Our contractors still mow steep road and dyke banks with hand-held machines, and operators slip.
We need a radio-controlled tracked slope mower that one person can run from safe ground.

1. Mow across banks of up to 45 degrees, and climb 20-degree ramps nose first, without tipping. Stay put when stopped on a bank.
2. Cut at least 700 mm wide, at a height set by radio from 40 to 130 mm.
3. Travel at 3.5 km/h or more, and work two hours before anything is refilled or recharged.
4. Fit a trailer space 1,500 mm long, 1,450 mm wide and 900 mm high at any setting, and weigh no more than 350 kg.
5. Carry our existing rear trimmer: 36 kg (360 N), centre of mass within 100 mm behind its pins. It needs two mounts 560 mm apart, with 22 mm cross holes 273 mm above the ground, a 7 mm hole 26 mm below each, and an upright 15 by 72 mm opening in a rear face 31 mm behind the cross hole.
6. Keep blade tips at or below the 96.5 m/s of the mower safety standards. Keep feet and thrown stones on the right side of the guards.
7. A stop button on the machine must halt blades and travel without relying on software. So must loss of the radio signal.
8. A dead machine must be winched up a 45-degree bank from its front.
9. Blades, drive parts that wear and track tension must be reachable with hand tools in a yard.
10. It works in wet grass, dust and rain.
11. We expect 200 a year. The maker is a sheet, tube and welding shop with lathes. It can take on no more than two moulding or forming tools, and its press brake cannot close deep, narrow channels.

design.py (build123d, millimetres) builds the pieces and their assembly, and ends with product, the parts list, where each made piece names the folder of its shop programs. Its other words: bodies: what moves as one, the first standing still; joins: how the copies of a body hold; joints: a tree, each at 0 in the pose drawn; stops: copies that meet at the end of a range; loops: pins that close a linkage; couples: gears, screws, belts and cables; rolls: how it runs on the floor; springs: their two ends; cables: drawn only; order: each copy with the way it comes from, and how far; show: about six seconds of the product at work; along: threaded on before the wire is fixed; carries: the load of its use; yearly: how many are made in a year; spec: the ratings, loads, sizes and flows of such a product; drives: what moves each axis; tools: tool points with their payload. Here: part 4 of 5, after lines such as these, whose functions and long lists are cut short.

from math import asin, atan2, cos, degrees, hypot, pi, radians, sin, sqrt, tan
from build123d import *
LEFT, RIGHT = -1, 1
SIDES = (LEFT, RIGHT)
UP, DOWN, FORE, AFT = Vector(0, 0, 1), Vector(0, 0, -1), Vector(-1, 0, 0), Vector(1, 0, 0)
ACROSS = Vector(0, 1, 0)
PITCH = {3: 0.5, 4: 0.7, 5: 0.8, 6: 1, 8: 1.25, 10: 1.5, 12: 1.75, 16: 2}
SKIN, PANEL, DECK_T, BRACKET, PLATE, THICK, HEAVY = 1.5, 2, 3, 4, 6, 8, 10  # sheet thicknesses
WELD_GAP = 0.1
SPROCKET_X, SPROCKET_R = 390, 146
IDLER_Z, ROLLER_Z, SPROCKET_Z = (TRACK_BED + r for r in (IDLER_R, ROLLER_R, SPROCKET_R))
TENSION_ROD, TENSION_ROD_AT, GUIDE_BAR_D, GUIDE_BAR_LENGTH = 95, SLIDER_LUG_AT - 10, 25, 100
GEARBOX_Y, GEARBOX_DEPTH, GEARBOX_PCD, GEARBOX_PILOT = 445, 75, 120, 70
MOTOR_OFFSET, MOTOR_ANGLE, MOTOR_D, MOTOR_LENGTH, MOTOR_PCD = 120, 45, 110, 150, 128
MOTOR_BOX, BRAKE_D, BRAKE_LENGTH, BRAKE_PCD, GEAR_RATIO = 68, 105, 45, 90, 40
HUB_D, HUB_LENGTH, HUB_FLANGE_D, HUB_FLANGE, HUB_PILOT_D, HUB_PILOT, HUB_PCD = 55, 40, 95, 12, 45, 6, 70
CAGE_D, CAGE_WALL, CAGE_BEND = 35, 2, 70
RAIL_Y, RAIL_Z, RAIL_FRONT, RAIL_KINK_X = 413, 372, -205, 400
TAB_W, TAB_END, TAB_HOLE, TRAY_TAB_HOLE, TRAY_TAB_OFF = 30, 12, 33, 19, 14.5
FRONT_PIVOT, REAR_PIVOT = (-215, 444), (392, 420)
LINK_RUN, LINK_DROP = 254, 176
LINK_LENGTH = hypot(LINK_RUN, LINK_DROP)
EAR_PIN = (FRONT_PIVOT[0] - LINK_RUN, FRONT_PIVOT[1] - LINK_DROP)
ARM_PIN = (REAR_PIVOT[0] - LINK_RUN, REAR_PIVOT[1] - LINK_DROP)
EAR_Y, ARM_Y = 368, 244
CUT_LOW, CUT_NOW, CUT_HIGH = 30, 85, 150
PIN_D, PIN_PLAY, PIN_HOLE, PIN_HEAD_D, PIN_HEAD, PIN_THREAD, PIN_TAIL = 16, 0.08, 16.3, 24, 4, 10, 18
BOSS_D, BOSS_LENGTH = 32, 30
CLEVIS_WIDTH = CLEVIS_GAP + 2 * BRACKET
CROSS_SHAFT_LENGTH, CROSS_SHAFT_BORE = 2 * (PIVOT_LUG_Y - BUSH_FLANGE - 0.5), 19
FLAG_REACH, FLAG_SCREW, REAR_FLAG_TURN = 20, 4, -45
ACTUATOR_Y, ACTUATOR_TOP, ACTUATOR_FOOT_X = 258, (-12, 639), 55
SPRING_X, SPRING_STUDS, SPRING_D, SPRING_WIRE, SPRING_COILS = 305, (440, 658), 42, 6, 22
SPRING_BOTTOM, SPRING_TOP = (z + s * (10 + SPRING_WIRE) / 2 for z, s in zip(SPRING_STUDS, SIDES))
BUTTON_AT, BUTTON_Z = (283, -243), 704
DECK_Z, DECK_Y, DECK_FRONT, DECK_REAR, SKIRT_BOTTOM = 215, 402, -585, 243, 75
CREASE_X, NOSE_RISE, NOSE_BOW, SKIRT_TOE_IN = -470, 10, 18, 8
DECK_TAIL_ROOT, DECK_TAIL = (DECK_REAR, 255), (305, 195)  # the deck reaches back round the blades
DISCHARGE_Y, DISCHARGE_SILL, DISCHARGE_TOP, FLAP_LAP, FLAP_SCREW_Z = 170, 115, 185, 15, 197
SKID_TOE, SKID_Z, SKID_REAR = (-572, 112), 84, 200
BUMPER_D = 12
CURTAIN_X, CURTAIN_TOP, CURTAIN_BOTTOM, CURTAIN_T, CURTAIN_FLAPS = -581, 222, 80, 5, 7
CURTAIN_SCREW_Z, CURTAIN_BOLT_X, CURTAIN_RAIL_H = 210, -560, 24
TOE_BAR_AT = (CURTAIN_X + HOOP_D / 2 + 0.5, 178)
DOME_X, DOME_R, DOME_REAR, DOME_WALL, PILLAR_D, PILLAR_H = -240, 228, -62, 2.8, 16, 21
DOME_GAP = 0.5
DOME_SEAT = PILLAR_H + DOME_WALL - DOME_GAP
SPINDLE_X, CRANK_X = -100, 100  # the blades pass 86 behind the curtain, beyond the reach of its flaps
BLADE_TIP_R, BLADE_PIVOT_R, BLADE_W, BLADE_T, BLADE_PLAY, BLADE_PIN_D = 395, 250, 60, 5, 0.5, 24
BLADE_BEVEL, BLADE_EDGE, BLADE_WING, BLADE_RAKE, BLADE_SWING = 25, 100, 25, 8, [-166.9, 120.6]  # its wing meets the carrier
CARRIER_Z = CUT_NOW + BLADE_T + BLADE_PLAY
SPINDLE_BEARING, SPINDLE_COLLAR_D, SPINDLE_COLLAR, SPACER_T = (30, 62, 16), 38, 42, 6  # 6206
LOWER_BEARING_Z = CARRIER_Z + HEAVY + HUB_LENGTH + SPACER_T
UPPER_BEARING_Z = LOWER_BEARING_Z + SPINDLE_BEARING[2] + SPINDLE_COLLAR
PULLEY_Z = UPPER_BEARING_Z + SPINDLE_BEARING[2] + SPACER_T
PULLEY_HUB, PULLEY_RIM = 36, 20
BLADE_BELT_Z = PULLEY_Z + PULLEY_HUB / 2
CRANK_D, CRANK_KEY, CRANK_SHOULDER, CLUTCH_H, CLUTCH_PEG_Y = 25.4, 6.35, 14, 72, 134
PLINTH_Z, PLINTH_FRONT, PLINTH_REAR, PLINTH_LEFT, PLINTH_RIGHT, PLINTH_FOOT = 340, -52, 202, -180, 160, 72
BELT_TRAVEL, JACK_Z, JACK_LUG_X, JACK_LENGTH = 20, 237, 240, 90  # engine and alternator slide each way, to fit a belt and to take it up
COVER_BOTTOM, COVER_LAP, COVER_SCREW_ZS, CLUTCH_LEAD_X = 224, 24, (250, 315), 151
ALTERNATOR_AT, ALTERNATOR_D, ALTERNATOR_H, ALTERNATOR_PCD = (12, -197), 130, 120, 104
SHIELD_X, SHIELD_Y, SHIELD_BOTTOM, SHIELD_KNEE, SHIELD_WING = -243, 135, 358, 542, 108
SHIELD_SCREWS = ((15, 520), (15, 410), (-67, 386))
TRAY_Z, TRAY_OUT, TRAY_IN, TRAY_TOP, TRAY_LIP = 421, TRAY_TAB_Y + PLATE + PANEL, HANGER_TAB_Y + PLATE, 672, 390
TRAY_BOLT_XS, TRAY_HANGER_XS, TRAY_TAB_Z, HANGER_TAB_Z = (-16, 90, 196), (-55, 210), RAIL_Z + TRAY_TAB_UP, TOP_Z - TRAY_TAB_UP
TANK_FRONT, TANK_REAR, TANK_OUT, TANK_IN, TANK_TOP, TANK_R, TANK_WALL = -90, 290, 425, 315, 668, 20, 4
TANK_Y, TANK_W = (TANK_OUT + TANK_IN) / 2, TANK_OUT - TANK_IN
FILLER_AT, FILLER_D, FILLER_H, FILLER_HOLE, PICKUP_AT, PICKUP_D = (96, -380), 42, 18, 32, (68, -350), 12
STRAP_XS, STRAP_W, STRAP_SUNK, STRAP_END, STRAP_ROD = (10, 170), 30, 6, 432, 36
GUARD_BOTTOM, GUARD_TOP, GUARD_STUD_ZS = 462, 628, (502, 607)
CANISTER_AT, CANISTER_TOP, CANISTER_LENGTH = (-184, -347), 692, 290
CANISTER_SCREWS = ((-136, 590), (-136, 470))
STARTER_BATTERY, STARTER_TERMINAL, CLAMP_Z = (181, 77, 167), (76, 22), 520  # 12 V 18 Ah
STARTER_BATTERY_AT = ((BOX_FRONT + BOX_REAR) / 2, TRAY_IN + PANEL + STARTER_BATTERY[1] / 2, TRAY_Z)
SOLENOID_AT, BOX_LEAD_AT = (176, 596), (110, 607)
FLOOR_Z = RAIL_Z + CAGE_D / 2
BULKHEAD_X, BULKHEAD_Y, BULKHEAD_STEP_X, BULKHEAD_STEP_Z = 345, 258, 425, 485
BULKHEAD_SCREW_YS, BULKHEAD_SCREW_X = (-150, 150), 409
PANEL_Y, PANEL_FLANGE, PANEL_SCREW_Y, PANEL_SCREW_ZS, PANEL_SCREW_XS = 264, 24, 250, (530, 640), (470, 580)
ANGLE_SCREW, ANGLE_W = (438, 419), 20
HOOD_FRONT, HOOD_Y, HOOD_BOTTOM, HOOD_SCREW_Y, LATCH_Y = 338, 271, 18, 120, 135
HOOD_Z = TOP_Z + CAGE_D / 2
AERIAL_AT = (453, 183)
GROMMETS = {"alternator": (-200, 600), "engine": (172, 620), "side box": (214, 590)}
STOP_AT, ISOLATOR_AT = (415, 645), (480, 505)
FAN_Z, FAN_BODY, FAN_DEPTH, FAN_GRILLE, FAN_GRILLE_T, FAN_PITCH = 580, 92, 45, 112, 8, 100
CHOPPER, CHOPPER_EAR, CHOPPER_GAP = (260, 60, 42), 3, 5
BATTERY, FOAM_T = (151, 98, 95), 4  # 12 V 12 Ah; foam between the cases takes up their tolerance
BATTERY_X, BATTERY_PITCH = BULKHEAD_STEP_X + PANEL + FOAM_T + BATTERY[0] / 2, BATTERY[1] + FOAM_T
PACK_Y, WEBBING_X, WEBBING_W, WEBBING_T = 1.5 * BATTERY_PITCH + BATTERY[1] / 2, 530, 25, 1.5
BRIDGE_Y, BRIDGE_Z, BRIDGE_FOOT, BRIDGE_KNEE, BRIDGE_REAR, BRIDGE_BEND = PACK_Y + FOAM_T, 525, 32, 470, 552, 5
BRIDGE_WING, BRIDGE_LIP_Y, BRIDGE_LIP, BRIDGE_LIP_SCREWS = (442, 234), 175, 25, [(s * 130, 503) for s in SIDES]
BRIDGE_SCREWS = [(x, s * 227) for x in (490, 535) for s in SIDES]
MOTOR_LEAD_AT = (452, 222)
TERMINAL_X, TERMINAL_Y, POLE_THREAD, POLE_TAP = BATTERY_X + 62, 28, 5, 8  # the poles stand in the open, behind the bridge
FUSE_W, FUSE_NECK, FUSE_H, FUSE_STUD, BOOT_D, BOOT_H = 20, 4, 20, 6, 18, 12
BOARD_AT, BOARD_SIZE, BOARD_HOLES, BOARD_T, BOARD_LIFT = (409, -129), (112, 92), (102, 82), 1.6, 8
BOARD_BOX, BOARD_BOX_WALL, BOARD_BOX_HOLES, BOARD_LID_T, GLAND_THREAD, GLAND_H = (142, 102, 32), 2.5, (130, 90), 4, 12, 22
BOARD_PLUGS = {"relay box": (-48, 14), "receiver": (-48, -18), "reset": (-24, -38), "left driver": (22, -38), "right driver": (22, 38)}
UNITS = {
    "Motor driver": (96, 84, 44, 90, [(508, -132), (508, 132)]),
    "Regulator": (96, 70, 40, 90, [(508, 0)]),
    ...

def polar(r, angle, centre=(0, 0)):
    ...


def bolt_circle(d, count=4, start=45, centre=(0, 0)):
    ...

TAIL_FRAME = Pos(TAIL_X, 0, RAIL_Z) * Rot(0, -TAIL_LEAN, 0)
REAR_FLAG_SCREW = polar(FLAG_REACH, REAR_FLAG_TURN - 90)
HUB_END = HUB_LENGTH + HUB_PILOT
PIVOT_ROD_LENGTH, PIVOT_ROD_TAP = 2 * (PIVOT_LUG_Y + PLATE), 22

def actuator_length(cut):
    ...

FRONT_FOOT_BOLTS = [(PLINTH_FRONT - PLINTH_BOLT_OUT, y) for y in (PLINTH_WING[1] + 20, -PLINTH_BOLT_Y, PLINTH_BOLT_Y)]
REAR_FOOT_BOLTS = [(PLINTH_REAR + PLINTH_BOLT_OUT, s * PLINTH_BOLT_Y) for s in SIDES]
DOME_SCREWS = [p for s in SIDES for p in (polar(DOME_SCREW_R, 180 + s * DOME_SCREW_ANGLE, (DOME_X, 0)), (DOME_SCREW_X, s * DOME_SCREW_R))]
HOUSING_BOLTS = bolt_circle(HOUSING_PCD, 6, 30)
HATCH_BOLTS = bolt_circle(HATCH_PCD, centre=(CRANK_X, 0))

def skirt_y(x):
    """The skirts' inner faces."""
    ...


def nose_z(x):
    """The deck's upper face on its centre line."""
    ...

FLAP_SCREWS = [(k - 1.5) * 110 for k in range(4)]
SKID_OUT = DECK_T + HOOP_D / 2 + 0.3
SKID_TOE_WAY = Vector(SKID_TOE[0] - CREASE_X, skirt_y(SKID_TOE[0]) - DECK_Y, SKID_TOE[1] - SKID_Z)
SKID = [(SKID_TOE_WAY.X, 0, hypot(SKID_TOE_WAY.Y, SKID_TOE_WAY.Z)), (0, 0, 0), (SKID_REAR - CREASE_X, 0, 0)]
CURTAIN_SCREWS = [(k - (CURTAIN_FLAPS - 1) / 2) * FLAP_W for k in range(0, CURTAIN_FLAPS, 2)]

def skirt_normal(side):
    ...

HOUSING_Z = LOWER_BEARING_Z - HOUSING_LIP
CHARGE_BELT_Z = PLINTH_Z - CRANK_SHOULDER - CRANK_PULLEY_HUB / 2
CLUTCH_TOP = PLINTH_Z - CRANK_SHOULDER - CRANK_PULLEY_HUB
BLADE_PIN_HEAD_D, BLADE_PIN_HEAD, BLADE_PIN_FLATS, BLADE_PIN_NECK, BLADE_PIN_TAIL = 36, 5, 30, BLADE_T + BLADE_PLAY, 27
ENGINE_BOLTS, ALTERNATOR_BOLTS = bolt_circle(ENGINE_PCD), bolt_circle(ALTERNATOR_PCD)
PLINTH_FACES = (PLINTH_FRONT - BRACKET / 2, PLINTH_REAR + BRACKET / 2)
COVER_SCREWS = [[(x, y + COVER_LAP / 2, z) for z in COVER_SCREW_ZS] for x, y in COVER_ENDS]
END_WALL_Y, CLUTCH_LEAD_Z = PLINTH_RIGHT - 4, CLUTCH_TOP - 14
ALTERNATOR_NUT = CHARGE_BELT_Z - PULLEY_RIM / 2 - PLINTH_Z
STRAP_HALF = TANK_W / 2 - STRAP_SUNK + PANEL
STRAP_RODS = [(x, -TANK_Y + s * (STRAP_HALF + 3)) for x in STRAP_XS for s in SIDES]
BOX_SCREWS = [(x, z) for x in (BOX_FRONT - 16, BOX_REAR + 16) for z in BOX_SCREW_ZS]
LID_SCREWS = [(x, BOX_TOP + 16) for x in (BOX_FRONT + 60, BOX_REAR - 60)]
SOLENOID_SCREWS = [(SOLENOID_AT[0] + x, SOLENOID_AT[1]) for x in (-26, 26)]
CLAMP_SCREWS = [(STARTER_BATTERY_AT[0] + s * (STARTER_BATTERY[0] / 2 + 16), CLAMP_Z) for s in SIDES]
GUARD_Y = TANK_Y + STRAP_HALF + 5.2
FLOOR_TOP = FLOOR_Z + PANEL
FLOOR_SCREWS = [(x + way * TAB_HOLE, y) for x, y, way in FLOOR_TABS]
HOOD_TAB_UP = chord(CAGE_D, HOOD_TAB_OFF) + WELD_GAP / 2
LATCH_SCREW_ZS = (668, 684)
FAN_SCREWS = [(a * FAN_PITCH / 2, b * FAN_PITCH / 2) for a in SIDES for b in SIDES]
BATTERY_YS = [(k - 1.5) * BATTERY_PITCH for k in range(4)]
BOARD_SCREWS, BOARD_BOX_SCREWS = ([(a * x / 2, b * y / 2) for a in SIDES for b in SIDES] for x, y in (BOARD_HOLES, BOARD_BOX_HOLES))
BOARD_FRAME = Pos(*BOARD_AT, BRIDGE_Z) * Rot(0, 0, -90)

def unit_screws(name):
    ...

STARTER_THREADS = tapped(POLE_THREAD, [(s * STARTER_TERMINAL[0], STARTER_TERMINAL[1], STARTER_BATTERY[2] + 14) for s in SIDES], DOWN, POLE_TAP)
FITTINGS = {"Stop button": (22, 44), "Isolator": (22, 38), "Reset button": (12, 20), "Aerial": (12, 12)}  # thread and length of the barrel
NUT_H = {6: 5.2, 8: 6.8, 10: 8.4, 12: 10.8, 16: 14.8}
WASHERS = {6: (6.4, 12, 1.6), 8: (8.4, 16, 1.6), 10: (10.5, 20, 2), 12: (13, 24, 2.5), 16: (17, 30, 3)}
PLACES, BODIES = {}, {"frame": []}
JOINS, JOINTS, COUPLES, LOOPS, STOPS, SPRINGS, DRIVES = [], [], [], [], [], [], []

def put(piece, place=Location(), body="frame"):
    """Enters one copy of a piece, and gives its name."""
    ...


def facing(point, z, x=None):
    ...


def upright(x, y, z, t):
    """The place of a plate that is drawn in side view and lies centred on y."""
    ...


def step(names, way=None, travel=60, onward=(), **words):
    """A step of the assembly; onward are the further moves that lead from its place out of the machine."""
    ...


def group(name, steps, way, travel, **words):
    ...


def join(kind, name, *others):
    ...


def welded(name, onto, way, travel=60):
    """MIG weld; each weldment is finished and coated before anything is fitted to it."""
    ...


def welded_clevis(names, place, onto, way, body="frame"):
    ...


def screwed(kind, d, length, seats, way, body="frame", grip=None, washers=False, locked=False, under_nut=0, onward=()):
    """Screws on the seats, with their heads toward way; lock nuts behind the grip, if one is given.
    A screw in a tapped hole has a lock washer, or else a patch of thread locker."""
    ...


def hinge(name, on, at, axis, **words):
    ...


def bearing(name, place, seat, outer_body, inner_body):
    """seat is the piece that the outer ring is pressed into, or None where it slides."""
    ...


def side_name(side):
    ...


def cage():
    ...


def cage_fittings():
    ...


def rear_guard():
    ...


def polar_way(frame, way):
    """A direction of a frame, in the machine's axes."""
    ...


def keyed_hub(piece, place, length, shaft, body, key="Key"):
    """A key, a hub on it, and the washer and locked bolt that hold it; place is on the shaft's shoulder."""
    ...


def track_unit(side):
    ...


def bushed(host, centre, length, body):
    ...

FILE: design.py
def pinned(centre, way, body, flag=False, onward=()):
    """A pin through a clevis, with its nut toward way."""
    face, t = Vector(centre) + way * (CLEVIS_WIDTH / 2), DECK_T if flag else WASHERS[PIN_THREAD][2]
    steps = [step(put("Pin", facing(face - way * CLEVIS_WIDTH, way, AFT), body), -way, 76, onward)]
    if flag:
        steps += [step(put("Flag", upright(face.X, face.Y + way.Y * t / 2, face.Z, t), body), way, 22), *screwed("Cap screw", FLAG_SCREW, 8, [face + way * t + DOWN * FLAG_REACH], way, body)]
    else:
        steps.append(step(put("Washer M10", facing(face, way), body), way, 20))
    return steps + [step(put("Lock nut M10", facing(face + way * t, way), body), way, 18)]


def lift_angle(cut):
    return degrees(asin(LINK_DROP / LINK_LENGTH) - asin((LINK_DROP - cut + CUT_NOW) / LINK_LENGTH))


LIFT_RANGE = [lift_angle(CUT_LOW), lift_angle(CUT_HIGH)]
STROKE = [actuator_length(CUT_NOW) - actuator_length(cut) for cut in (CUT_LOW, CUT_HIGH)]


def lift_arms():
    centre = Vector(REAR_PIVOT[0], 0, REAR_PIVOT[1])
    body = hinge("lift arms", "frame", centre, ACROSS, range=LIFT_RANGE)
    hinge("deck", body, (ARM_PIN[0], 0, ARM_PIN[1]), ACROSS, range=[-LIFT_RANGE[1], -LIFT_RANGE[0]])
    shaft = put("Cross shaft", facing(centre, ACROSS), body)
    welds, bushes, ends = [step(shaft)], bushed(shaft, centre, CROSS_SHAFT_LENGTH, body), []
    for s in SIDES:
        out, pin_at = ACROSS * s, (ARM_PIN[0], s * ARM_Y, ARM_PIN[1])
        arm, boss = put("Lift arm", upright(centre.X, s * ARM_Y, centre.Z, HEAVY), body), put("Arm boss", facing(pin_at, ACROSS), body)
        welds += [welded(arm, [shaft], out), welded(boss, [arm], out)]
        bushes += bushed(boss, pin_at, BOSS_LENGTH, body)
        face = centre + out * (PIVOT_ROD_LENGTH / 2)
        ends += [step(put("Flag", upright(face.X, face.Y + s * DECK_T / 2, face.Z, DECK_T) * Rot(0, 0, REAR_FLAG_TURN)), out, 20),
                 *screwed("Cap screw", FLAG_SCREW, 8, [face + Vector(REAR_FLAG_SCREW[0], s * DECK_T, REAR_FLAG_SCREW[1])], out), *screwed("Bolt", 10, 20, [face + out * DECK_T], out)]
    rod = put("Pivot rod", facing(centre - ACROSS * (PIVOT_ROD_LENGTH / 2), ACROSS))
    return [*group(body, welds + bushes, None, 0, path=[(0, 0, 10), (170, 0, 220), (420, 0, 0)]), step(rod, -ACROSS, PIVOT_ROD_LENGTH + 10), *ends]


def front_link(side):
    out = ACROSS * side
    top, foot = Vector(FRONT_PIVOT[0], side * RAIL_Y, FRONT_PIVOT[1]), Vector(EAR_PIN[0], side * EAR_Y, EAR_PIN[1])
    body = hinge(f"{side_name(side)} link", "frame", top, ACROSS, range=LIFT_RANGE)
    LOOPS.append({"between": [body, "deck"], "at": tuple(foot), "axis": tuple(ACROSS)})
    along = (top - foot).normalized()
    link = put("Link", facing(foot, along, out.cross(along)), body)
    bosses = [put("Boss", facing(p, ACROSS), body) for p in (foot, top)]
    built = [step(link), welded(bosses[0], [link], -along), welded(bosses[1], [link], along), *bushed(bosses[0], foot, BOSS_LENGTH, body), *bushed(bosses[1], top, BOSS_LENGTH, body)]
    return group(body, built, FORE, 90), pinned(top, out, "frame", flag=True), pinned(foot, out, "deck")


def actuator():
    top, foot = Vector(ACTUATOR_TOP[0], ACTUATOR_Y, ACTUATOR_TOP[1]), Vector(ACTUATOR_FOOT_X, ACTUATOR_Y, ARM_PIN[1])
    along = (top - foot).normalized()
    body = hinge("actuator", "frame", top, ACROSS, range=[-5, 4.2])
    JOINTS.append({"name": "lift", "type": "slide", "on": body, "moves": "actuator rod", "at": tuple(foot), "axis": tuple(along), "range": STROKE})
    LOOPS.append({"between": ["actuator rod", "deck"], "at": tuple(foot), "axis": tuple(ACROSS)})
    unit = [put("Actuator", facing(top, along, ACROSS.cross(along)), body), put("Actuator rod", facing(foot, along, ACROSS.cross(along)), "actuator rod")]
    DRIVES.append({"joint": "lift", "by": unit, "rated": 2500, "peak": 3500, "speed": 10, "brake": True})
    return [step(unit, DOWN, 60), *pinned(top, ACROSS, "frame")], pinned(foot, -ACROSS, "deck", onward=[(-360, 0, 0), (0, -60, 0), (-400, 0, 200)])


def deck_shell():
    top, channel = put("Deck top", body="deck"), put("Deck channel", Pos(SPINDLE_X, 0, DECK_Z - DECK_T), "deck")
    skirts = [put(name, body="deck") for name in ("Left skirt", "Right skirt")]
    rise, plugs = Rot(0, NOSE_RISE, 0), []
    steps = [step(top), *[welded(skirt, [top], ACROSS * s) for s, skirt in zip(SIDES, skirts)],
             welded(put("Rear wall", body="deck"), [top, *skirts], AFT), welded(channel, [top], DOWN),
             welded(put("Toe bar", Pos(TOE_BAR_AT[0], 0, TOE_BAR_AT[1]), "deck"), skirts, AFT, 40),
             welded(put("Jack lug", Plane.YZ.offset(JACK_LUG_X).location * Pos(0, DECK_Z), "deck"), [top], UP),
             welded(put("Bumper", Pos(DECK_FRONT - NOSE_BOW, 0, nose_z(DECK_FRONT - NOSE_BOW)) * rise * Pos(-BUMPER_D / 2 - WELD_GAP, 0, -DECK_T), "deck"), [top], FORE)]
    for s, skirt in zip(SIDES, skirts):
        place = facing((CREASE_X, s * (DECK_Y + SKID_OUT), SKID_Z), (0, s * SKID_TOE_WAY.Y, SKID_TOE_WAY.Z), AFT)
        skid = put("Skid", place, "deck")
        steps += [*welded_clevis(("Ear", "Ear cheek"), Pos(EAR_PIN[0], s * EAR_Y, EAR_PIN[1]), top, UP, "deck"), welded(skid, [skirt], ACROSS * s)]
        plugs += [step(join("press", put("Skid plug", place * facing(end, end), "deck"), skid), polar_way(place, end), 20) for end in (SKID[0], SKID[-1])]
    for x, y in ((ARM_PIN[0], -ARM_Y), (ARM_PIN[0], ARM_Y), (ACTUATOR_FOOT_X, ACTUATOR_Y)):
        steps.append(welded(put("Lug", Pos(x, y, ARM_PIN[1]), "deck"), [top], UP))
    steps += [welded(put("Dome pillar", Pos(*p, DECK_Z), "deck"), [top], UP) for p in DOME_SCREWS]
    for points, z, host, way in ((HATCH_BOLTS, DECK_Z, top, UP), (FRONT_FOOT_BOLTS, DECK_Z - 2 * DECK_T, channel, DOWN), (REAR_FOOT_BOLTS, DECK_Z - DECK_T, top, DOWN)):
        steps += [welded(put("Weld nut M8", facing((*p, z), way), "deck"), [host], way) for p in points]

    steps += [*plugs, step(put("Curtain rail", Pos(0, 0, CURTAIN_SCREW_Z), "deck"), path=[(0, 0, -8), (32, 0, 0), (0, 0, -160)])]
    for s in SIDES:
        seat = Vector(CURTAIN_BOLT_X, s * skirt_y(CURTAIN_BOLT_X), CURTAIN_SCREW_Z) + skirt_normal(s) * DECK_T
        steps += screwed("Bolt", 8, 20, [seat], skirt_normal(s), "deck", grip=2 * DECK_T, washers=True, onward=[(30, 0, -8), (0, 0, -160)])
    for names, x, z, screws, way in ((("Curtain", "Curtain strip"), CURTAIN_X, CURTAIN_SCREW_Z, CURTAIN_SCREWS, FORE), (("Rear flap", "Flap strip"), DECK_TAIL[0] + DECK_T, FLAP_SCREW_Z, FLAP_SCREWS, AFT)):
        seat = facing((x, 0, z), way, UP.cross(way))
        steps += [step(put(names[0], seat, "deck"), way), step(put(names[1], seat * Pos(0, 0, CURTAIN_T), "deck"), way),
                  *screwed("Button screw", 6, 20, [(seat * Pos(y, 0, CURTAIN_T + PANEL)).position for y in screws], way, "deck", grip=PANEL + CURTAIN_T + DECK_T,
                           onward=[tuple(way * -30 + DOWN * 8), (0, 0, -160)])]
    return steps


def rotor():
    def at(z):
        return Pos(SPINDLE_X, 0, z)

    body = hinge("spindle", "deck", (SPINDLE_X, 0, DECK_Z), UP)
    housing, spindle = put("Spindle housing", at(HOUSING_Z), "deck"), put("Spindle", at(UPPER_BEARING_Z - SPINDLE_COLLAR / 2), body)
    lower, upper = (bearing("Spindle bearing", at(z), seat, "deck", body) for z, seat in ((LOWER_BEARING_Z, None), (UPPER_BEARING_Z, housing)))
    join("press", spindle, lower[1], upper[1])
    steps = [*group("spindle unit", [step(housing), step(upper, UP, 25), step(spindle, DOWN, 140), step(lower, DOWN, 80)], DOWN, 80),
             *screwed("Bolt", 8, 25, [(SPINDLE_X + x, y, DECK_Z) for x, y in HOUSING_BOLTS], UP, "deck", locked=True),
             step(put("Spindle spacer", at(PULLEY_Z - SPACER_T), body), UP), step(put("Spindle spacer", at(LOWER_BEARING_Z - SPACER_T), body), DOWN)]
    steps += keyed_hub("Spindle pulley", at(PULLEY_Z), PULLEY_HUB, spindle, body)
    steps += keyed_hub("Hub", at(LOWER_BEARING_Z - SPACER_T) * Rot(180, 0, 0), HUB_END, spindle, body)
    built = [step(put("Carrier", at(CARRIER_Z), body))]
    for k, turn in enumerate((0, 180), 1):
        pivot = at(CUT_NOW) * Rot(0, 0, turn) * Pos(BLADE_PIVOT_R, 0, 0)
        blade = hinge(f"blade {k}", body, pivot.position, UP, range=BLADE_SWING, holds_by="load")  # it is thrown outward, and gives way to stones
        STOPS.extend({"joint": blade, "at": end, "between": [f"Blade-{k}", "Carrier-1"]} for end in BLADE_SWING)
        built += [step(put("Blade", pivot, blade), DOWN), step(put("Blade pin", pivot, body), DOWN),
                  step(put("Washer M16", pivot * Pos(0, 0, BLADE_PIN_NECK + HEAVY), body), UP, 30),
                  step(put("Lock nut M16", pivot * Pos(0, 0, BLADE_PIN_NECK + HEAVY + WASHERS[16][2]), body), UP, 30)]
    return steps + group("rotor", built, DOWN, 60) + screwed("Bolt", 10, 25, [(SPINDLE_X + x, y, CARRIER_Z) for x, y in bolt_circle(HUB_PCD)], DOWN, body, locked=True)


def power_unit():
    base, under = Pos(CRANK_X, 0, PLINTH_Z), PLINTH_Z - BRACKET
    crank, charge = hinge("crank", "deck", base.position, DOWN), hinge("alternator", "deck", (*ALTERNATOR_AT, PLINTH_Z), DOWN)
    engine, shaft = put("Engine", base, "deck"), put("Crankshaft", base, crank)
    unit = [engine, shaft, put("Crank key", base, crank), *[put(name, base, "deck") for name in ("Engine cover", "Starter grip", "Air cleaner", "Silencer")]]
    pulley, clutch = put("Crank pulley", Pos(CRANK_X, 0, CLUTCH_TOP), crank), put("Clutch", Pos(CRANK_X, 0, CLUTCH_TOP), crank)
    alternator = [put(name, Pos(*ALTERNATOR_AT, PLINTH_Z), body) for name, body in (("Alternator", "deck"), ("Alternator rotor", charge))]
    belts = [put(name, Pos(0, 0, z), "deck") for name, z in (("Charge belt", CHARGE_BELT_Z), ("Blade belt", BLADE_BELT_Z))]
    plinth, seat = put("Plinth", body="deck"), facing((*ALTERNATOR_AT, PLINTH_Z + ALTERNATOR_NUT), DOWN)
    driven, (front, rear) = put("Alternator pulley", Pos(seat.position), charge), PLINTH_FACES
    built = [step(plinth), welded(put("Pulley hood", Pos(front, 0, 0), "deck"), [plinth], FORE), welded(put("Plinth wall", upright(0, END_WALL_Y - PANEL / 2, 0, PANEL), "deck"), [plinth], ACROSS),
             grommet((CLUTCH_LEAD_X, END_WALL_Y, CLUTCH_LEAD_Z), ACROSS, "deck"),
             *screwed("Bolt", 10, JACK_LENGTH, [(rear - BRACKET, 0, JACK_Z)], FORE, "deck"), step(put("Nut M10", facing((rear, 0, JACK_Z), AFT), "deck"), AFT, JACK_LENGTH),
             *screwed("Bolt", 10, 50, [(CRANK_X, CLUTCH_PEG_Y, PLINTH_Z)], UP, "deck", grip=BRACKET), step(alternator, UP, 70),
             *screwed("Bolt", 8, 20, [(ALTERNATOR_AT[0] + x, ALTERNATOR_AT[1] + y, under) for x, y in ALTERNATOR_BOLTS], DOWN, "deck", locked=True),
             step(unit, UP, 130), *screwed("Bolt", 10, 25, [(CRANK_X + x, y, under) for x, y in ENGINE_BOLTS], DOWN, "deck", locked=True),
             step(driven, DOWN, 50), step(put("Washer M12", seat, charge), DOWN, 25), step(put("Lock nut M12", seat * Pos(0, 0, WASHERS[12][2]), charge), DOWN, 20),
             step(pulley, DOWN, 110), step(belts[0], in_place="wound"), step([clutch, put("Clutch field", Pos(CRANK_X, 0, CLUTCH_TOP), "deck")], DOWN, 100),
             step(put("Crank bolt", facing((CRANK_X, 0, CLUTCH_TOP - CLUTCH_H), DOWN), crank), DOWN, 40)]
    # The clutch stands engaged, as one body with the crankshaft; switched off, its pulley runs free and is braked
    COUPLES.extend([{"follows": "spindle", "drive": crank, "between": ["Spindle pulley-1", clutch], "belt": belts[1]},
                    {"follows": charge, "drive": crank, "between": [driven, pulley], "belt": belts[0]}])
    DRIVES.append({"joint": crank, "by": [engine, shaft], "rated": 20, "peak": 26, "speed": 21600})
    # The jack screw's nut draws the plinth back against the blade belt, and the feet are bolted down from above
    jack = facing((JACK_LUG_X + THICK, 0, JACK_Z), AFT)
    return [*group("power unit", built, UP, 150), step(belts[1], in_place="wound"), step(put("Washer M10", jack, "deck"), AFT, 50),
            step(put("Lock nut M10", jack * Pos(0, 0, WASHERS[10][2]), "deck"), AFT, 50),
            *screwed("Bolt", 8, 25, [(*p, DECK_Z + BRACKET) for p in FRONT_FOOT_BOLTS], UP, "deck", locked=True, onward=[(-400, 0, 60)]),
            *screwed("Bolt", 8, 25, [(*p, DECK_Z + BRACKET) for p in REAR_FOOT_BOLTS], UP, "deck", locked=True),
            step(put("Belt cover", body="deck"), path=[(0, 0, 120), (0, -200, 0)]),
            *[entry for points, way in zip(COVER_SCREWS, (FORE, AFT)) for entry in screwed("Button screw", 5, 8, [Vector(p) + way * SKIN for p in points], way, "deck")],
            step(put("Hatch", Pos(CRANK_X, 0, DECK_Z - 2 * DECK_T), "deck"), path=[(0, 0, -30), (0, 200, -20), (0, 0, -200)]),
            *screwed("Bolt", 8, 16, [(*p, DECK_Z - 2 * DECK_T) for p in HATCH_BOLTS], DOWN, "deck", locked=True), step(put("Dome", Pos(DOME_X, 0, DECK_Z + DOME_GAP), "deck"), path=[(0, 0, 25), (-190, 0, 7), (0, 0, 320)]),
            *screwed("Button screw", 6, 16, [(*p, DECK_Z + DOME_GAP + DOME_SEAT) for p in DOME_SCREWS], UP, "deck", washers=True),
            step(put("Shield", facing((SHIELD_X + SKIN, 0, SHIELD_BOTTOM), FORE, -ACROSS), "deck"), FORE, 100),
            *screwed("Button screw", 6, 12, [(SHIELD_X, *p) for p in SHIELD_SCREWS], FORE, "deck", washers=True)]


def balance_spring():
    """It hangs on two studs, outside the left arm."""
    face, out = ARM_Y + HEAVY / 2, -ACROSS
    y, room = -(face + NUT_H[10] + SPRING_WIRE / 2 + 0.5), NUT_H[10] + SPRING_WIRE + 1
    spring, studs = put("Balance spring", Pos(SPRING_X, y, SPRING_BOTTOM)), [Vector(SPRING_X, -face, z) for z in SPRING_STUDS]
    SPRINGS.append({"copy": spring, "from": ["lift arms", (SPRING_X, y, SPRING_BOTTOM)], "to": ["frame", (SPRING_X, y, SPRING_TOP)]})
    before, after = [], []
    for p, t, body in zip(studs, (HEAVY, PLATE), ("lift arms", "frame")):
        before += [*screwed("Bolt", 10, 40, [p - out * t], -out, body), step(put("Nut M10", facing(p, out), body), out, 40)]
        after += [step(put("Washer M10", facing(p + out * room, out), body), out, 22), step(put("Lock nut M10", facing(p + out * (room + WASHERS[10][2]), out), body), out, 20)]
    return [*before, step(spring, out, 220), *after]


def fitted(name, point, way, t, onward=()):
    """A panel fitting from the outside, and its nut from behind."""
    d, length = FITTINGS[name]
    return [step(put(name, facing(point, way)), way, length + 2), step(put(f"Panel nut {d}", facing(Vector(point) - way * t, -way)), -way, length - t + 1, onward)]


def grommet(point, way, body="frame"):
    # Squeezed and pushed into its hole by hand
    return step(put("Grommet", facing(point, way), body), in_place="threaded")


def floor():
    return [step(put("Floor", Pos(0, 0, FLOOR_Z)), path=[(0, 0, 0.5), (0, 900, 0)]), *screwed("Button screw", 6, 8, [(*p, FLOOR_TOP) for p in FLOOR_SCREWS[:2]], UP)]


def pole(battery, side):
    return Vector(TERMINAL_X, BATTERY_YS[battery] + side * TERMINAL_Y, FLOOR_TOP + BATTERY[2] + 8)


def electrics():
    bridge, lid = put("Battery bridge"), BOARD_FRAME * Pos(0, 0, BOARD_BOX[2] + BOARD_LID_T)
    steps = [step(bridge), step([join("press", put("Clinch nut", facing((BULKHEAD_X + PANEL + BRACKET, *p), AFT)), bridge) for p in BRIDGE_LIP_SCREWS], AFT, 10)]
    for name, (_, _, _, turn, places) in UNITS.items():
        steps += [step([put(name, Pos(*p, BRIDGE_Z) * Rot(0, 0, turn)) for p in places], UP), *screwed("Cap screw", 4, 8, [(*p, BRIDGE_Z + 3) for p in unit_screws(name)], UP)]
    return steps + [step(put("Board box", BOARD_FRAME), UP), step(put("Control board", BOARD_FRAME * Pos(0, 0, BOARD_LIFT)), UP),
                    *screwed("Pan screw", 3, 6, [(BOARD_FRAME * Pos(*p, BOARD_LIFT + BOARD_T)).position for p in BOARD_SCREWS], UP),
                    step(put("Board lid", lid * Pos(0, 0, -BOARD_LID_T)), UP), *screwed("Cap screw", 4, 40, [(lid * Pos(p)).position for p in BOARD_BOX_SCREWS], UP),
                    step([put("Gland", lid * Pos(p)) for p in BOARD_PLUGS.values()], UP, 12)]


def battery_pack():
    steps = []
    for k, y in enumerate(BATTERY_YS):
        battery = put("Battery", Pos(BATTERY_X, y, FLOOR_TOP))
        built = [step(battery)]
        if k:
            built.append(step(join("glue", put("Battery spacer", facing((BATTERY_X, y - BATTERY[1] / 2, FLOOR_TOP + BATTERY[2] / 2), -ACROSS, AFT)), battery), -ACROSS, 10))
        steps += group(f"battery {k + 1}", built, None, 0, path=[(0, 0, 31), (240, 0, 0)])
    return steps + [step(put("Battery stop"), UP, 120), *screwed("Button screw", 6, 10, [(*p, FLOOR_TOP + PANEL) for p in FLOOR_SCREWS[2:]], UP),
                    step(put("Battery strap", Pos(WEBBING_X, 0, 0)), in_place="wound"),
                    step([put("Pole boot", Pos(p)) for k in range(3) for p in (pole(k, RIGHT), pole(k + 1, LEFT))], UP, 20),
                    step([put("Main fuse", Pos(pole(3, RIGHT))), put("Shunt", Pos(pole(0, LEFT)))], UP, 20)]

def rear_compartment():
    def through_floor(points, t=PANEL):
        return screwed("Button screw", 6, 16, [(*p, FLOOR_Z) for p in points], DOWN, grip=PANEL + t)

    bulkhead, feet = put("Bulkhead"), [(BULKHEAD_SCREW_X, y) for y in BULKHEAD_SCREW_YS]
    nuts = [join("press", put("Clinch nut", Pos(*p, FLOOR_TOP + PANEL)), bulkhead) for p in feet]
    pad = join("glue", put("Battery pad", facing((BULKHEAD_STEP_X + PANEL, 0, FLOOR_TOP + BATTERY[2] / 2), AFT, ACROSS)), bulkhead)
    steps = [*group("bulkhead", [step(bulkhead), step(nuts, UP, 10), step(pad, AFT)], None, 0, path=[(0, 0, 1), (100, 0, 0), (0, 0, 420)]),
             step(put("Chopper", Pos(BULKHEAD_SCREW_X, 0, FLOOR_Z)), DOWN), *screwed("Button screw", 6, 12, [(*p, FLOOR_Z - CHOPPER_EAR) for p in feet], DOWN),
             step(put("Fan", facing((BULKHEAD_X, 0, FAN_Z), FORE, -ACROSS)), FORE),
             *screwed("Button screw", 5, 8, [(BULKHEAD_X + PANEL, y, FAN_Z + z) for y, z in FAN_SCREWS], AFT)]
    for s, name in zip(SIDES, ("Left panel", "Right panel")):
        steps += [step(put(name), path=[(0, -s * 5, 0), (24, 0, 0), (0, 0, 420)]), *through_floor([(x, s * PANEL_SCREW_Y) for x in PANEL_SCREW_XS]),
                  *screwed("Button screw", 6, 12, [(BULKHEAD_X, s * PANEL_SCREW_Y, z) for z in PANEL_SCREW_ZS], FORE, grip=2 * PANEL, onward=[(300, -s * 120, 0)]),
                  step(put("Panel angle", facing((ANGLE_SCREW[0], s * PANEL_Y, FLOOR_TOP), UP, ACROSS * -s)), ACROSS * -s), *through_floor([(ANGLE_SCREW[0], s * PANEL_SCREW_Y)]),
                  *screwed("Button screw", 6, 12, [(ANGLE_SCREW[0], s * (PANEL_Y + PANEL), ANGLE_SCREW[1])], ACROSS * s, grip=2 * PANEL),
                  step(put("Latch", facing((BULKHEAD_X, s * LATCH_Y, LATCH_SCREW_ZS[0]), FORE, -ACROSS)), FORE, 30),
                  *screwed("Button screw", 5, 8, [(BULKHEAD_X + PANEL, s * LATCH_Y, z) for z in LATCH_SCREW_ZS], AFT), grommet((MOTOR_LEAD_AT[0], s * MOTOR_LEAD_AT[1], FLOOR_TOP), UP)]
    steps += [*[grommet((BULKHEAD_X, *p), FORE) for p in GROMMETS.values()], *group("electrics", electrics(), None, 0, path=[(0, 0, 0.5), (55, 0, 0), (0, 0, 32), (350, 0, 0)]),
              *through_floor(BRIDGE_SCREWS, BRACKET), *screwed("Button screw", 6, 12, [(BULKHEAD_X, *p) for p in BRIDGE_LIP_SCREWS], FORE), *battery_pack(),
              *fitted("Stop button", (STOP_AT[0], PANEL_Y + PANEL, STOP_AT[1]), ACROSS, PANEL), *fitted("Isolator", (ISOLATOR_AT[0], PANEL_Y + PANEL, ISOLATOR_AT[1]), ACROSS, PANEL),
              *fitted("Reset button", (*BUTTON_AT, BUTTON_Z + BRACKET), UP, BRACKET, [(0, 120, 0), (0, 0, 200)])]
    return [*steps, *group("hood", [step(put("Hood")), *fitted("Aerial", (*AERIAL_AT, HOOD_Z), UP, SKIN)], None, 0, path=[(12, 0, 0), (200, 0, 200)]),
            *screwed("Button screw", 6, 8, [(TAIL_FRAME * Pos(CAGE_D / 2, s * HOOD_SCREW_Y, HOOD_TAB_UP + TRAY_TAB_HOLE)).position for s in SIDES], polar_way(TAIL_FRAME, AFT))]


def tray_screws(side):
    out = ACROSS * side
    return (screwed("Button screw", 6, 10, [(x, side * TRAY_OUT, TRAY_TAB_Z + TRAY_TAB_HOLE) for x in TRAY_BOLT_XS], out, washers=True)
            + screwed("Button screw", 6, 8, [(x, side * (TRAY_IN + PANEL), HANGER_TAB_Z - TRAY_TAB_HOLE) for x in TRAY_HANGER_XS], out))


def fuel_side():
    out, tank = -ACROSS, put("Tank")
    built = [step(tank), step(join("press", put("Fuel pickup", Pos(*PICKUP_AT, TANK_TOP)), tank), UP, 250),  # its rubber barb is pushed through the wall
             step(join("weld", put("Filler neck", Pos(*FILLER_AT, TANK_TOP)), tank), UP, 20), step(put("Fuel cap", Pos(*FILLER_AT, TANK_TOP + FILLER_H)), UP, 20)]
    studs = [(x, -TANK_Y - STRAP_HALF, z) for x in STRAP_XS for z in GUARD_STUD_ZS]
    for k, x in enumerate(STRAP_XS):
        strap = put("Strap", Pos(x, -TANK_Y, 0))
        built += group(f"strap {k + 1}", [
            step(strap), *[welded(put("Strap rod", Pos(*p, STRAP_END + 14)), [strap], DOWN) for p in STRAP_RODS if p[0] == x],
            step([join("press", put("Guard stud", facing(Vector(p) + ACROSS * PANEL, out)), strap) for p in studs if p[0] == x], ACROSS, 22)], UP, 270)
    built += [step([put("Nut M6", Pos(*p, TRAY_Z)) for p in STRAP_RODS], DOWN, 20),  # they set the straps' pull, and the tray is clamped against them
              step([put("Nut M6", facing(p, out)) for p in studs], out, 20), step(put("Tank guard"), out, 120),
              step([put("Washer M6", facing((x, -GUARD_Y - PANEL, z), out)) for x, _, z in studs], out, 15),
              step([put("Lock nut M6", facing((x, -GUARD_Y - PANEL - WASHERS[6][2], z), out)) for x, _, z in studs], out, 15)]
    return [step(put("Tank tray"), path=[(0, -4, 0), (84, 0, 0), (0, -260, 0)]), *tray_screws(LEFT), *group("tank", built, None, 0, path=[(0, 0, 12), (18, 0, 0), (0, -240, 0)]),
            step([put("Lock nut M6", facing((*p, TRAY_Z - PANEL), DOWN)) for p in STRAP_RODS], path=[(0, 0, -10), (0, 45, 0), (0, 0, -420)]),
            step(put("Canister", Pos(*CANISTER_AT, CANISTER_TOP)), FORE, 100),
            *screwed("Button screw", 6, 16, [(x, -TRAY_IN - PANEL - 4, z) for x, z in CANISTER_SCREWS], out, grip=PANEL + 4)]


def box_side():
    wall, shelf, lid = TRAY_IN + PANEL, put("Box tray"), put("Box lid")

    def onto_wall(points, t):
        return screwed("Button screw", 6, 8, [(x, wall + t, z) for x, z in points], ACROSS)

    nuts = [join("press", put("Clinch nut", facing((x, TRAY_IN, z), -ACROSS)), shelf) for x, z in BOX_SCREWS + LID_SCREWS + CLAMP_SCREWS]
    pad = join("glue", put("Box pad", Pos(STARTER_BATTERY_AT) * Pos(-36, -12, STARTER_BATTERY[2])), lid)
    return [*group("box tray", [step(shelf), step(nuts, -ACROSS, 10)], None, 0, path=[(0, 4, 0), (0, 260, 0)]), *tray_screws(RIGHT), grommet((BOX_LEAD_AT[0], wall, BOX_LEAD_AT[1]), ACROSS),
            step(put("Solenoid", facing((SOLENOID_AT[0], TRAY_IN, SOLENOID_AT[1]), -ACROSS, AFT)), -ACROSS, 80),
            *screwed("Button screw", 6, 12, [(x, wall, z) for x, z in SOLENOID_SCREWS], ACROSS, grip=2 * PANEL),
            step(put("Starter battery", Pos(STARTER_BATTERY_AT)), ACROSS, 180), step(put("Battery clamp", Pos(*STARTER_BATTERY_AT[:2], CLAMP_Z)), ACROSS, 180), *onto_wall(CLAMP_SCREWS, PANEL),
            step(put("Box fuse", Pos(STARTER_BATTERY_AT) * Pos(STARTER_THREADS[1]["from"])), UP, 20), step(put("Side box"), ACROSS, 180), *onto_wall(BOX_SCREWS, SKIN),
            *group("lid", [step(lid), step(pad, DOWN)], None, 0, path=[(0, 5, 0.5), (0, 0, 200)]), *onto_wall(LID_SCREWS, SKIN)]


def final_assembly():
    steps = cage() + cage_fittings() + floor() + lift_arms() + balance_spring() + rear_compartment() + rear_guard()
    hung, rod_pin = actuator()
    links = [front_link(s) for s in SIDES]
    steps += hung + [s for link, top_pin, _ in links for s in link + top_pin] + fuel_side() + box_side() + track_unit(LEFT) + track_unit(RIGHT)
    steps += group("deck", deck_shell() + rotor() + power_unit(), None, 0, path=[(-8, 0, 0), (0, 0, -720)])
    return steps + rod_pin + [s for side, link in zip(SIDES, links) for s in pinned((ARM_PIN[0], side * ARM_Y, ARM_PIN[1]), ACROSS * -side, "deck") + link[2]]


ORDER = final_assembly()

# ---------------------------------------------------------------- wiring and fuel line

RED, GREY, SLEEVE = "#c0281e rubber", "grey rubber", "black rubber"
CABLE_BEND = 3.2  # diameters


def cable(d, finish, *path):
    """A cable through corner points, with its bends rounded; "deck" in the path marks where it leaves the frame for the deck."""
    on_frame = path.index("deck") if "deck" in path else len(path)
    points = [Vector(p) for p in path if not isinstance(p, str)]
    ways, through = [(b - a).normalized() for a, b in zip(points, points[1:])], []
    for k, p in enumerate(points):
        before, after = ways[max(k - 1, 0)], ways[min(k, len(ways) - 1)]
        back = CABLE_BEND * d * tan(radians(before.get_angle(after)) / 2)
        stations = [(p - before * back, before), (p + after * back, after)] if 0 < k < len(ways) else [(p, before)]
        through += [["frame" if k < on_frame else "deck", [round(c, 2) for c in at], [round(c, 4) for c in way]] for at, way in stations]
    return {"d": d, "finish": finish, "through": through}


def terminal(name, along, across=0, copy=0):
    """A place on a unit's terminal block."""
    _, _, height, turn, places = UNITS[name]
    return (Pos(*places[copy], BRIDGE_Z + height + 8) * Rot(0, 0, turn) * Pos(along, across, 0)).position


def plug(name):
    """A socket of the control board, under its gland."""
    return (BOARD_FRAME * Pos(*BOARD_PLUGS[name], BOARD_LIFT + BOARD_T)).position


def rise(point, z):
    return point, (point.X, point.Y, z)


def arch(a, b, z):
    return *rise(a, z), *rise(b, z)[::-1]


def through_bulkhead(start, level, grommet_name, dy, dz, out=34):
    """From a terminal, over the other units and forward through a grommet."""
    y, z = GROMMETS[grommet_name][0] + dy, GROMMETS[grommet_name][1] + dz
    return *rise(start, level), (BULKHEAD_X + 26, y, z), (BULKHEAD_X - out, y, z)


def under_floor(side, dx, dy, depth=14):
    """A place below a floor grommet."""
    return Vector(MOTOR_LEAD_AT[0] + dx, side * (MOTOR_LEAD_AT[1] + dy), FLOOR_Z - depth)


def motor_leads(side, *starts):
    """Power, Hall sensors and brake of one motor; each starts at a place on the driver's terminal block, and rises to a level."""
    motor_x, motor_z = polar(MOTOR_OFFSET, MOTOR_ANGLE, (SPROCKET_X, SPROCKET_Z))
    back, x = GEARBOX_Y - GEARBOX_DEPTH - MOTOR_LENGTH, MOTOR_LEAD_AT[0]
    leads = (10, 4.5, 0, (x + 14, back + 16, motor_z + MOTOR_BOX)), (5, -2, 6.3, (x - 4, back + 10, motor_z + MOTOR_BOX)), (5, -2, -6.3, (motor_x - 8, back - 6, motor_z + BRAKE_D / 2 - 1))
    return [cable(d, SLEEVE, *arch(terminal("Motor driver", along, across, SIDES.index(side)), under_floor(side, dx, dy), level), (end[0], side * end[1], end[2] + 2 * d), (end[0], side * end[1], end[2]))
            for (d, dx, dy, end), (along, across, level) in zip(leads, starts)]


def from_box(pole_side, dx, dz):
    """From a pole of the starter battery to a place in line with the side box's grommet."""
    start = Vector(STARTER_BATTERY_AT) + Vector(pole_side * (STARTER_TERMINAL[0] - 5), STARTER_TERMINAL[1], STARTER_BATTERY[2] + 10)
    return start, (BOX_LEAD_AT[0] + dx, start.Y, BOX_LEAD_AT[1] + dz)


MAIN_IN, MAIN_OUT, CONTROL_OUT, CONTROL_IN = (Vector(ISOLATOR_AT[0] + dx, PANEL_Y - reach, ISOLATOR_AT[1] + 10) for reach in (28, 14) for dx in (5, -5))  # the isolator's studs
FUSE_80, FUSE_60, SHUNT_OUT, SHUNT_SENSE = (p + Vector(0, dy, FUSE_H) for p, way in ((pole(3, RIGHT), 1), (pole(0, LEFT), -1)) for dy in (5 * way, -5 * way))
CHOPPER_PLUG = Vector(BULKHEAD_SCREW_X + 15, CHOPPER[0] / 2, FLOOR_Z - 26)
SOLENOID_IN, SOLENOID_OUT = (Vector(SOLENOID_AT[0] + s * 10, TRAY_IN - 23, SOLENOID_AT[1] + 32) for s in SIDES)
ALTERNATOR_LEAD = (GROMMETS["alternator"][0] - 2, GROMMETS["alternator"][1])
ACTUATOR_PLUG = (PLACES["Actuator"][0] * Pos(85, 0, -110)).position

# Supply rails
#   48 V, 60 A fuse on the pole: alternator - regulator - batteries (10 mm2). By the shunt on the minus pole the regulator holds their charge to 3.6 A; the rest goes to the drives
#   48 V, 80 A fuse on the pole: four 12 V 12 Ah batteries in series - isolator's first pole - contactor - two motor drivers, 33 A rated and 66 A peak each (10 mm2)
#   48 V, 36 A: drivers' bus - chopper, which burns the braking energy from 57 V up (2 x 6 mm2)
#   48 V, 10 A fuse: tap on the contactor's input - converter (1.5 mm2)
#   12 V, 20 A: converter - relay and fuse box - isolator's second pole - 30 A fuse on the pole - starter battery (2.5 mm2); minus returns by the engine's harness and earth lead.
#     With the isolator open neither alternator nor batteries feed anything: the brakes close, the clutch drops and the ignition is earthed
#   12 V, 150 A: starter battery - solenoid - starter motor - earth lead (16 mm2)
#   5 V, 0.2 A: the control board's regulator, for its processor
# Loads and inputs
#   Track motors, their Hall sensors and brakes: each side's motor driver, by three leads through the floor (3 x 6 mm2, 5 x 0.25 mm2, 2 x 0.5 mm2)
#   Contactor, blade clutch, starter solenoid, ignition, and raising and lowering: relays 1 to 6 of the relay box, switched by the control board; at rest, relay 4 earths the magneto
#   Fan, 0.5 A: a fuse of the relay box; it runs while the isolator is closed
#   Receiver with its tilt sensor and aerial, reset button and the engine's oil switch: inputs of the control board, which sends speed and direction to the drivers
#   Stop button: its break contacts cut the feed of all six relays' coils and of their 12 V loads, so that contactor, clutch, starter and actuator drop and the brakes close;
#     its make contact earths the magneto. None of this passes through the processor, which only reads the coils' feed
#   Receiver's stop relay: in series with the stop button in the feed of the six coils (2 x 0.75 mm2); plain logic holds it in only while the handset's signal arrives
CABLES = [
    # 48 V
    *[cable(6, SLEEVE, *arch(pole(k, RIGHT) + UP * BOOT_H, pole(k + 1, LEFT) + UP * BOOT_H, 528)) for k in range(3)],
    cable(6, RED, *arch(terminal("Regulator", 20, -5), FUSE_60, 594)),
    cable(6, RED, *arch(FUSE_80, MAIN_IN, 536)),
    cable(6, RED, *arch(MAIN_OUT, terminal("Contactor", 6, 5), 616)),
    cable(6, RED, *arch(terminal("Contactor", 6, -5), terminal("Motor driver", 34, 5), 616)),
    cable(6, RED, *arch(terminal("Contactor", 16, 5), terminal("Motor driver", -4, 5, 1), 616)),
    cable(6, SLEEVE, *arch(SHUNT_OUT, terminal("Motor driver", -24, -5), 598)),
    cable(6, SLEEVE, *arch(terminal("Motor driver", 30, -5), terminal("Motor driver", -26, 5, 1), 602)),
    cable(6, SLEEVE, *arch(terminal("Regulator", 36, -5), terminal("Motor driver", -36, -5, 1), 600)),
    cable(3, GREY, *arch(SHUNT_SENSE, terminal("Regulator", -38, 5), 586)),
    cable(3, RED, *arch(terminal("Contactor", 0, -5), terminal("Converter", 22, 5), 606)),
    cable(3, SLEEVE, *arch(terminal("Motor driver", 26, 5), terminal("Converter", -22, -5), 588)),
    cable(6, SLEEVE, *arch(terminal("Motor driver", 26, 5, 1), under_floor(RIGHT, -6.5, 0, FLOOR_Z - CHOPPER_PLUG.Z), 600), CHOPPER_PLUG + ACROSS * 30, CHOPPER_PLUG),
    cable(10, SLEEVE, *rise(terminal("Regulator", -32), 604), (415, ALTERNATOR_LEAD[0], 620), (BULKHEAD_X + 36, *ALTERNATOR_LEAD), (BULKHEAD_X - 40, *ALTERNATOR_LEAD),
          (220, -215, 505), "deck", (110, ALTERNATOR_AT[1], 540), *rise(Vector(*ALTERNATOR_AT, PLINTH_Z + ALTERNATOR_H), 540)[::-1]),
    *motor_leads(LEFT, (-34, 0, 610), (-24, 5, 616), (0, 5, 594)), *motor_leads(RIGHT, (34, 0, 610), (6, 5, 610), (14, 5, 594)),
    # 12 V
    cable(6, SLEEVE, *arch(terminal("Converter", 22, -5), terminal("Relay box", 18, -5), 602)),
    cable(4, SLEEVE, *arch(terminal("Relay box", 18, 5), terminal("Contactor", 14, -5), 610)),
    cable(6, RED, *arch(CONTROL_OUT, terminal("Relay box", 30, 5), 624)),
    cable(6, RED, *through_bulkhead(CONTROL_IN, 530, "side box", 2, -6), (262, 250, 580), (BOX_LEAD_AT[0] + 5, 248, BOX_LEAD_AT[1] + 4),
          (BOX_LEAD_AT[0] + 5, 338, BOX_LEAD_AT[1] + 4), PLACES["Box fuse"][0].position + Vector(-FUSE_W / 2, -4, 12)),
    cable(4, SLEEVE, *through_bulkhead(terminal("Relay box", 8, 5), 598, "side box", 4, 6.5), (250, TRAY_IN - 20, SOLENOID_AT[1] + 12), (SOLENOID_AT[0] + 18, TRAY_IN - 20, SOLENOID_AT[1] + 12)),
    cable(6, SLEEVE, *through_bulkhead(terminal("Relay box", -10, 5), 604, "side box", -5.5, 2), (250, 226, 500), (ACTUATOR_PLUG.X + 60, ACTUATOR_Y, ACTUATOR_PLUG.Z), ACTUATOR_PLUG),
    cable(3, SLEEVE, *arch(terminal("Relay box", -26, -5), Vector(BULKHEAD_X + 35, 26, FAN_Z + FAN_BODY / 2), 638)),
    cable(8, RED, *from_box(RIGHT, 0, -5), (BOX_LEAD_AT[0], 226, BOX_LEAD_AT[1] - 5), (SOLENOID_IN.X, 226, SOLENOID_IN.Z), SOLENOID_IN),
    cable(8, RED, SOLENOID_OUT, (SOLENOID_OUT.X, 208, SOLENOID_OUT.Z), (232, 208, 530), "deck", (CRANK_X + 40, 216, 470), (CRANK_X + 40, 173, 470)),
    cable(8, SLEEVE, *from_box(LEFT, -4.5, 3.5), (BOX_LEAD_AT[0] - 4.5, 200, BOX_LEAD_AT[1] + 3.5), (70, 196, 520), "deck", (CRANK_X - 10, 190, 420), (CRANK_X - 10, 112, 420)),
    cable(6, SLEEVE, *through_bulkhead(terminal("Relay box", -18, 5), 596, "engine", -2, 4), (280, 168, 500), "deck", (CRANK_X + 160, 110, 440), (CRANK_X + 105, 92, 440)),
    cable(5, SLEEVE, *through_bulkhead(terminal("Relay box", -30, 5), 596, "engine", 3, -4), (300, 186, 470), "deck", (CRANK_X + 70, 186, 390), (CLUTCH_LEAD_X, 184, CLUTCH_LEAD_Z), (CLUTCH_LEAD_X, 51, CLUTCH_LEAD_Z)),
    # Signals
    cable(6, GREY, *arch(terminal("Relay box", 2, -5), plug("relay box"), 604)),
    cable(4, GREY, *arch(terminal("Receiver", 8, -5), plug("receiver"), 634)),
    cable(4, GREY, *arch(terminal("Receiver", -8, 5), terminal("Relay box", -18, -5), 612)),  # the stop relay's
    cable(4, GREY, *arch(plug("left driver"), terminal("Motor driver", -18, 5), 600)),
    cable(4, GREY, *arch(plug("right driver"), terminal("Motor driver", -38, 5, 1), 598)),
    cable(3, SLEEVE, *arch(terminal("Receiver", 18, 5), Vector(*AERIAL_AT, HOOD_Z - FITTINGS["Aerial"][1]), 640)),
    cable(8, GREY, *rise(terminal("Relay box", -4), 614), (STOP_AT[0], 185, STOP_AT[1]), (STOP_AT[0], PANEL_Y + PANEL - FITTINGS["Stop button"][1], STOP_AT[1])),
    cable(4, GREY, *through_bulkhead(plug("reset"), 598, "alternator", 6.5, -2, BULKHEAD_X - BUTTON_AT[0]), (BUTTON_AT[0], -210, 660),
          *rise(Vector(*BUTTON_AT, BUTTON_Z + BRACKET - FITTINGS["Reset button"][1]), 672)[::-1]),
    # Fuel hose, from the tank's pick-up to the pump on the carburettor
    cable(8, SLEEVE, (PICKUP_AT[0], PICKUP_AT[1] + 26, TANK_TOP + 4), (PICKUP_AT[0], -TRAY_IN - 4, TANK_TOP + 4), (PICKUP_AT[0] + 20, -250, 630), (60, -200, 590), "deck", (10, -160, 500), (CRANK_X - 135, -160, 500)),
]

# ---------------------------------------------------------------- the pieces

BLUE, WHITE, BLACK, ZINC = "#0b62c4 paint", "white paint", "black paint", "zinc steel"
STEEL, S355, C45 = "mild steel S235", "structural steel S355", "steel C45"


def made(material, finish, *names):
    return {name: {"folder": name.lower().replace(" ", "_"), "material": material, "finish": finish} for name in names}


def bought(what, material, *parts):
    """A unit, and its parts as (name, finish, grams); shafts, rods and other bright parts are steel."""
    return {name: {"bought": what, "material": "steel" if finish in ("steel", "chrome", ZINC) and "steel" not in material else material, "finish": finish, "grams": grams} for name, finish, grams in parts}


def thread(male, d, start, end, pitch=None):
    return [{"male": male, "d": d, "pitch": pitch or PITCH[d], "from": (0, 0, start), "to": (0, 0, end)}]


STANDARDS = {"Bolt": "ISO4017", "Button screw": "ISO7380", "Cap screw": "ISO4762", "Pan screw": "ISO7045", "Lock nut": "ISO7040", "Nut": "ISO4032", "Jam nut": "ISO4035", "Washer": "ISO7089"}
PIECES = {
    **made(S355, BLUE, "Lower loop", "Top loop", "Cross tube", "Post", "Hoop", "Handle", "Leg", "Rail fin", "Link", "Beam", "Beam fin", "Roller hanger", "Spring lug", "Motor plate",
           "Lug gusset", "Beam collar", "Slider", "Slider lug", "Guide bar", "Idler nose"),
    **made(STEEL, BLUE, "Leg sleeve", "Hitch bracket", "Hitch cheek", "Lashing rod", "Link bracket", "Link cheek", "Pivot lug", "Tow cheek", "Lifting boss", "Tab", "Tray tab", "Hood strip",
           "Actuator cheek", "Button plate", "Spring anchor", "Boss", "Hood", "Actuator lug"),
    **made(S355, WHITE, "Deck top", "Left skirt", "Right skirt", "Rear wall", "Deck channel", "Toe bar", "Jack lug", "Hatch"),
    **made(STEEL, WHITE, "Left support", "Right support", "Bumper", "Ear", "Ear cheek", "Skid", "Lug", "Dome pillar", "Floor", "Bulkhead", "Left panel", "Right panel",
           "Tank tray", "Box tray", "Strap", "Side box", "Box lid", "Battery clamp", "Battery stop", "Panel angle"),
    **made(S355, "light grey paint", "Lift arm"),
    **made(STEEL, "light grey paint", "Cross shaft", "Arm boss"),
    **made(STEEL, BLACK, "Plinth", "Pulley hood", "Plinth wall", "Belt cover", "Curtain rail", "Curtain strip", "Flap strip"),
    **made(STEEL, ZINC, "Flag", "End washer", "Hub cap", "Wheel spacer", "Spindle spacer"),
    **made(S355, "steel", "Axle"),
    **made(S355, WHITE, "Sprocket"),
    **made(S355, BLACK, "Carrier"),
    **made(C45, ZINC, "Pin", "Pivot rod", "Crank pulley", "Spring guide"),
    **made("alloy steel 42CrMo4", ZINC, "Hub"),
    **made("aluminium 6061-T6", "anodised aluminium", "Spindle pulley"),
    **made("alloy steel 42CrMo4", "blackened steel", "Spindle", "Blade pin"),
    **made("wear steel 450 HB", BLACK, "Blade"),
    **made("aluminium 6061-T6", "aluminium", "Spindle housing"),
    **made("aluminium 5052-H32", "aluminium", "Tank guard", "Battery bridge"),
    **made("stainless steel 304", "stainless steel", "Shield", "Rear guard"),
    **made("PA6", "white plastic", "Idler", "Roller"),
    **made("ASA", "#1246b8 plastic", "Dome"),
    **made("HDPE", "#f2efe4 plastic", "Tank"),
    **made("rubber NR", "#2c3324 rubber", "Curtain", "Rear flap"),
    **made("FR4", "green plastic", "Control board"),
    **{name: {"bought": f"{STANDARDS[kind]} M{size}", "finish": ZINC} for name in PLACES for kind, _, size in [name.rpartition(" M")] if kind in STANDARDS},
    "Tension rod": {"bought": f"ROD M16x{TENSION_ROD}", "finish": "blackened steel"},
    "Strap rod": {"bought": f"ROD M6x{STRAP_ROD}", "finish": WHITE},
    "Weld nut M8": {"bought": "ISO4032 M8", "finish": WHITE},  # plain nuts, coated with their weldments
    "Weld nut M10": {"bought": "ISO4032 M10", "finish": BLUE},
    "Weld nut M16": {"bought": "ISO4032 M16", "finish": "blackened steel"},
    "Clinch nut": {"bought": "CLINCH M6"},
    "Guard stud": {"bought": "STUD M6x20"},
    "Gland": {"bought": f"GLAND M{GLAND_THREAD}", "finish": "light grey plastic"},
    **bought("sealed ball bearing 6204-2RS C3, 20 x 47 x 14", "bearing steel 100Cr6", ("Wheel bearing outer ring", "steel", 68), ("Wheel bearing inner ring", "steel", 38)),
    **bought("tolerance ring 47 x 14, for a bore of 49.5", "stainless spring steel 301", ("Tolerance ring", "steel", 7)),
    **bought("sealed ball bearing 6206-2RS C3, 30 x 62 x 16", "bearing steel 100Cr6", ("Spindle bearing outer ring", "steel", 130), ("Spindle bearing inner ring", "steel", 70)),
    **bought("rubber track 180 x 60 x 40, steel corded", "rubber", ("Track", "#35312f rubber", 16000)),
    **bought("parallel-shaft gearbox 40:1, 350 N m, sealed", "aluminium", ("Gearbox", "dark grey paint", 3600), ("Gearbox output", "steel", 3200), ("Gearbox input", "steel", 1100)),
    **bought("brushless motor 48 V 1400 W 2900 rpm with Hall sensors, IP65", "aluminium", ("Motor", BLACK, 4600), ("Motor rotor", "steel", 1900)),
    **bought("spring-applied holding brake, size 08, 48 V 25 W, 12 N m", "steel", ("Brake", BLACK, 1300)),
    **bought("linear actuator 12 V 100 W, 2500 N, 135 stroke, self-locking, with limit switches", "aluminium", ("Actuator", "grey paint", 2600), ("Actuator rod", "chrome", 700)),
    **bought("single-cylinder petrol engine 389 cm3 7.6 kW, vertical shaft, with 12 V starter motor, automatic choke, fuel pump and fuel shut-off solenoid", "aluminium", ("Engine", "#3a3b3d paint", 21000), ("Crankshaft", "steel", 7500),
             ("Crank key", "steel", 30), ("Engine cover", "#d4284a paint", 1800), ("Starter grip", "black plastic", 50), ("Air cleaner", "black plastic", 900), ("Silencer", ZINC, 2000)),
    **bought("electromagnetic clutch-brake 12 V 50 W, 110 N m, with SPA 125 pulley", "steel", ("Clutch", ZINC, 2600), ("Clutch field", BLACK, 1300)),
    **bought("flange bolt 7/16-20 UNF x 1 1/4", "steel", ("Crank bolt", ZINC, 70)),
    **bought("permanent-magnet alternator 48 V 2500 W, on sealed ball bearings", "aluminium", ("Alternator", "aluminium", 3800), ("Alternator rotor", "steel", 1500)),
    **bought("alternator pulley SPA 75, bore 17", "steel", ("Alternator pulley", ZINC, 560)),
    **bought("cogged V-belt XPA 932", "rubber", ("Blade belt", "black rubber", 105)),
    **bought("cogged V-belt XPA 707", "rubber", ("Charge belt", "black rubber", 80)),
    **bought("die spring ISO 10243 extra heavy, 50 x 25 x 152 free, 239 N/mm", "spring steel", ("Track spring", "dark grey paint", 1150)),
    **bought("grease nipple DIN 71412 M6 x 1", "steel", ("Grease nipple", ZINC, 3)),
    **bought("extension spring 6 x 42, 22 coils, 210 free over the hooks, 13 N/mm", "spring steel", ("Balance spring", ZINC, 580)),
    **bought("flanged bronze bush 16 x 20 x 16", "bronze", ("Bush", "bronze", 17)),
    **bought("parallel key DIN 6885 A 8 x 7 x 28", "steel", ("Key", "steel", 12)),
    **bought("parallel key DIN 6885 A 8 x 7 x 40", "steel", ("Drive key", "steel", 17)),
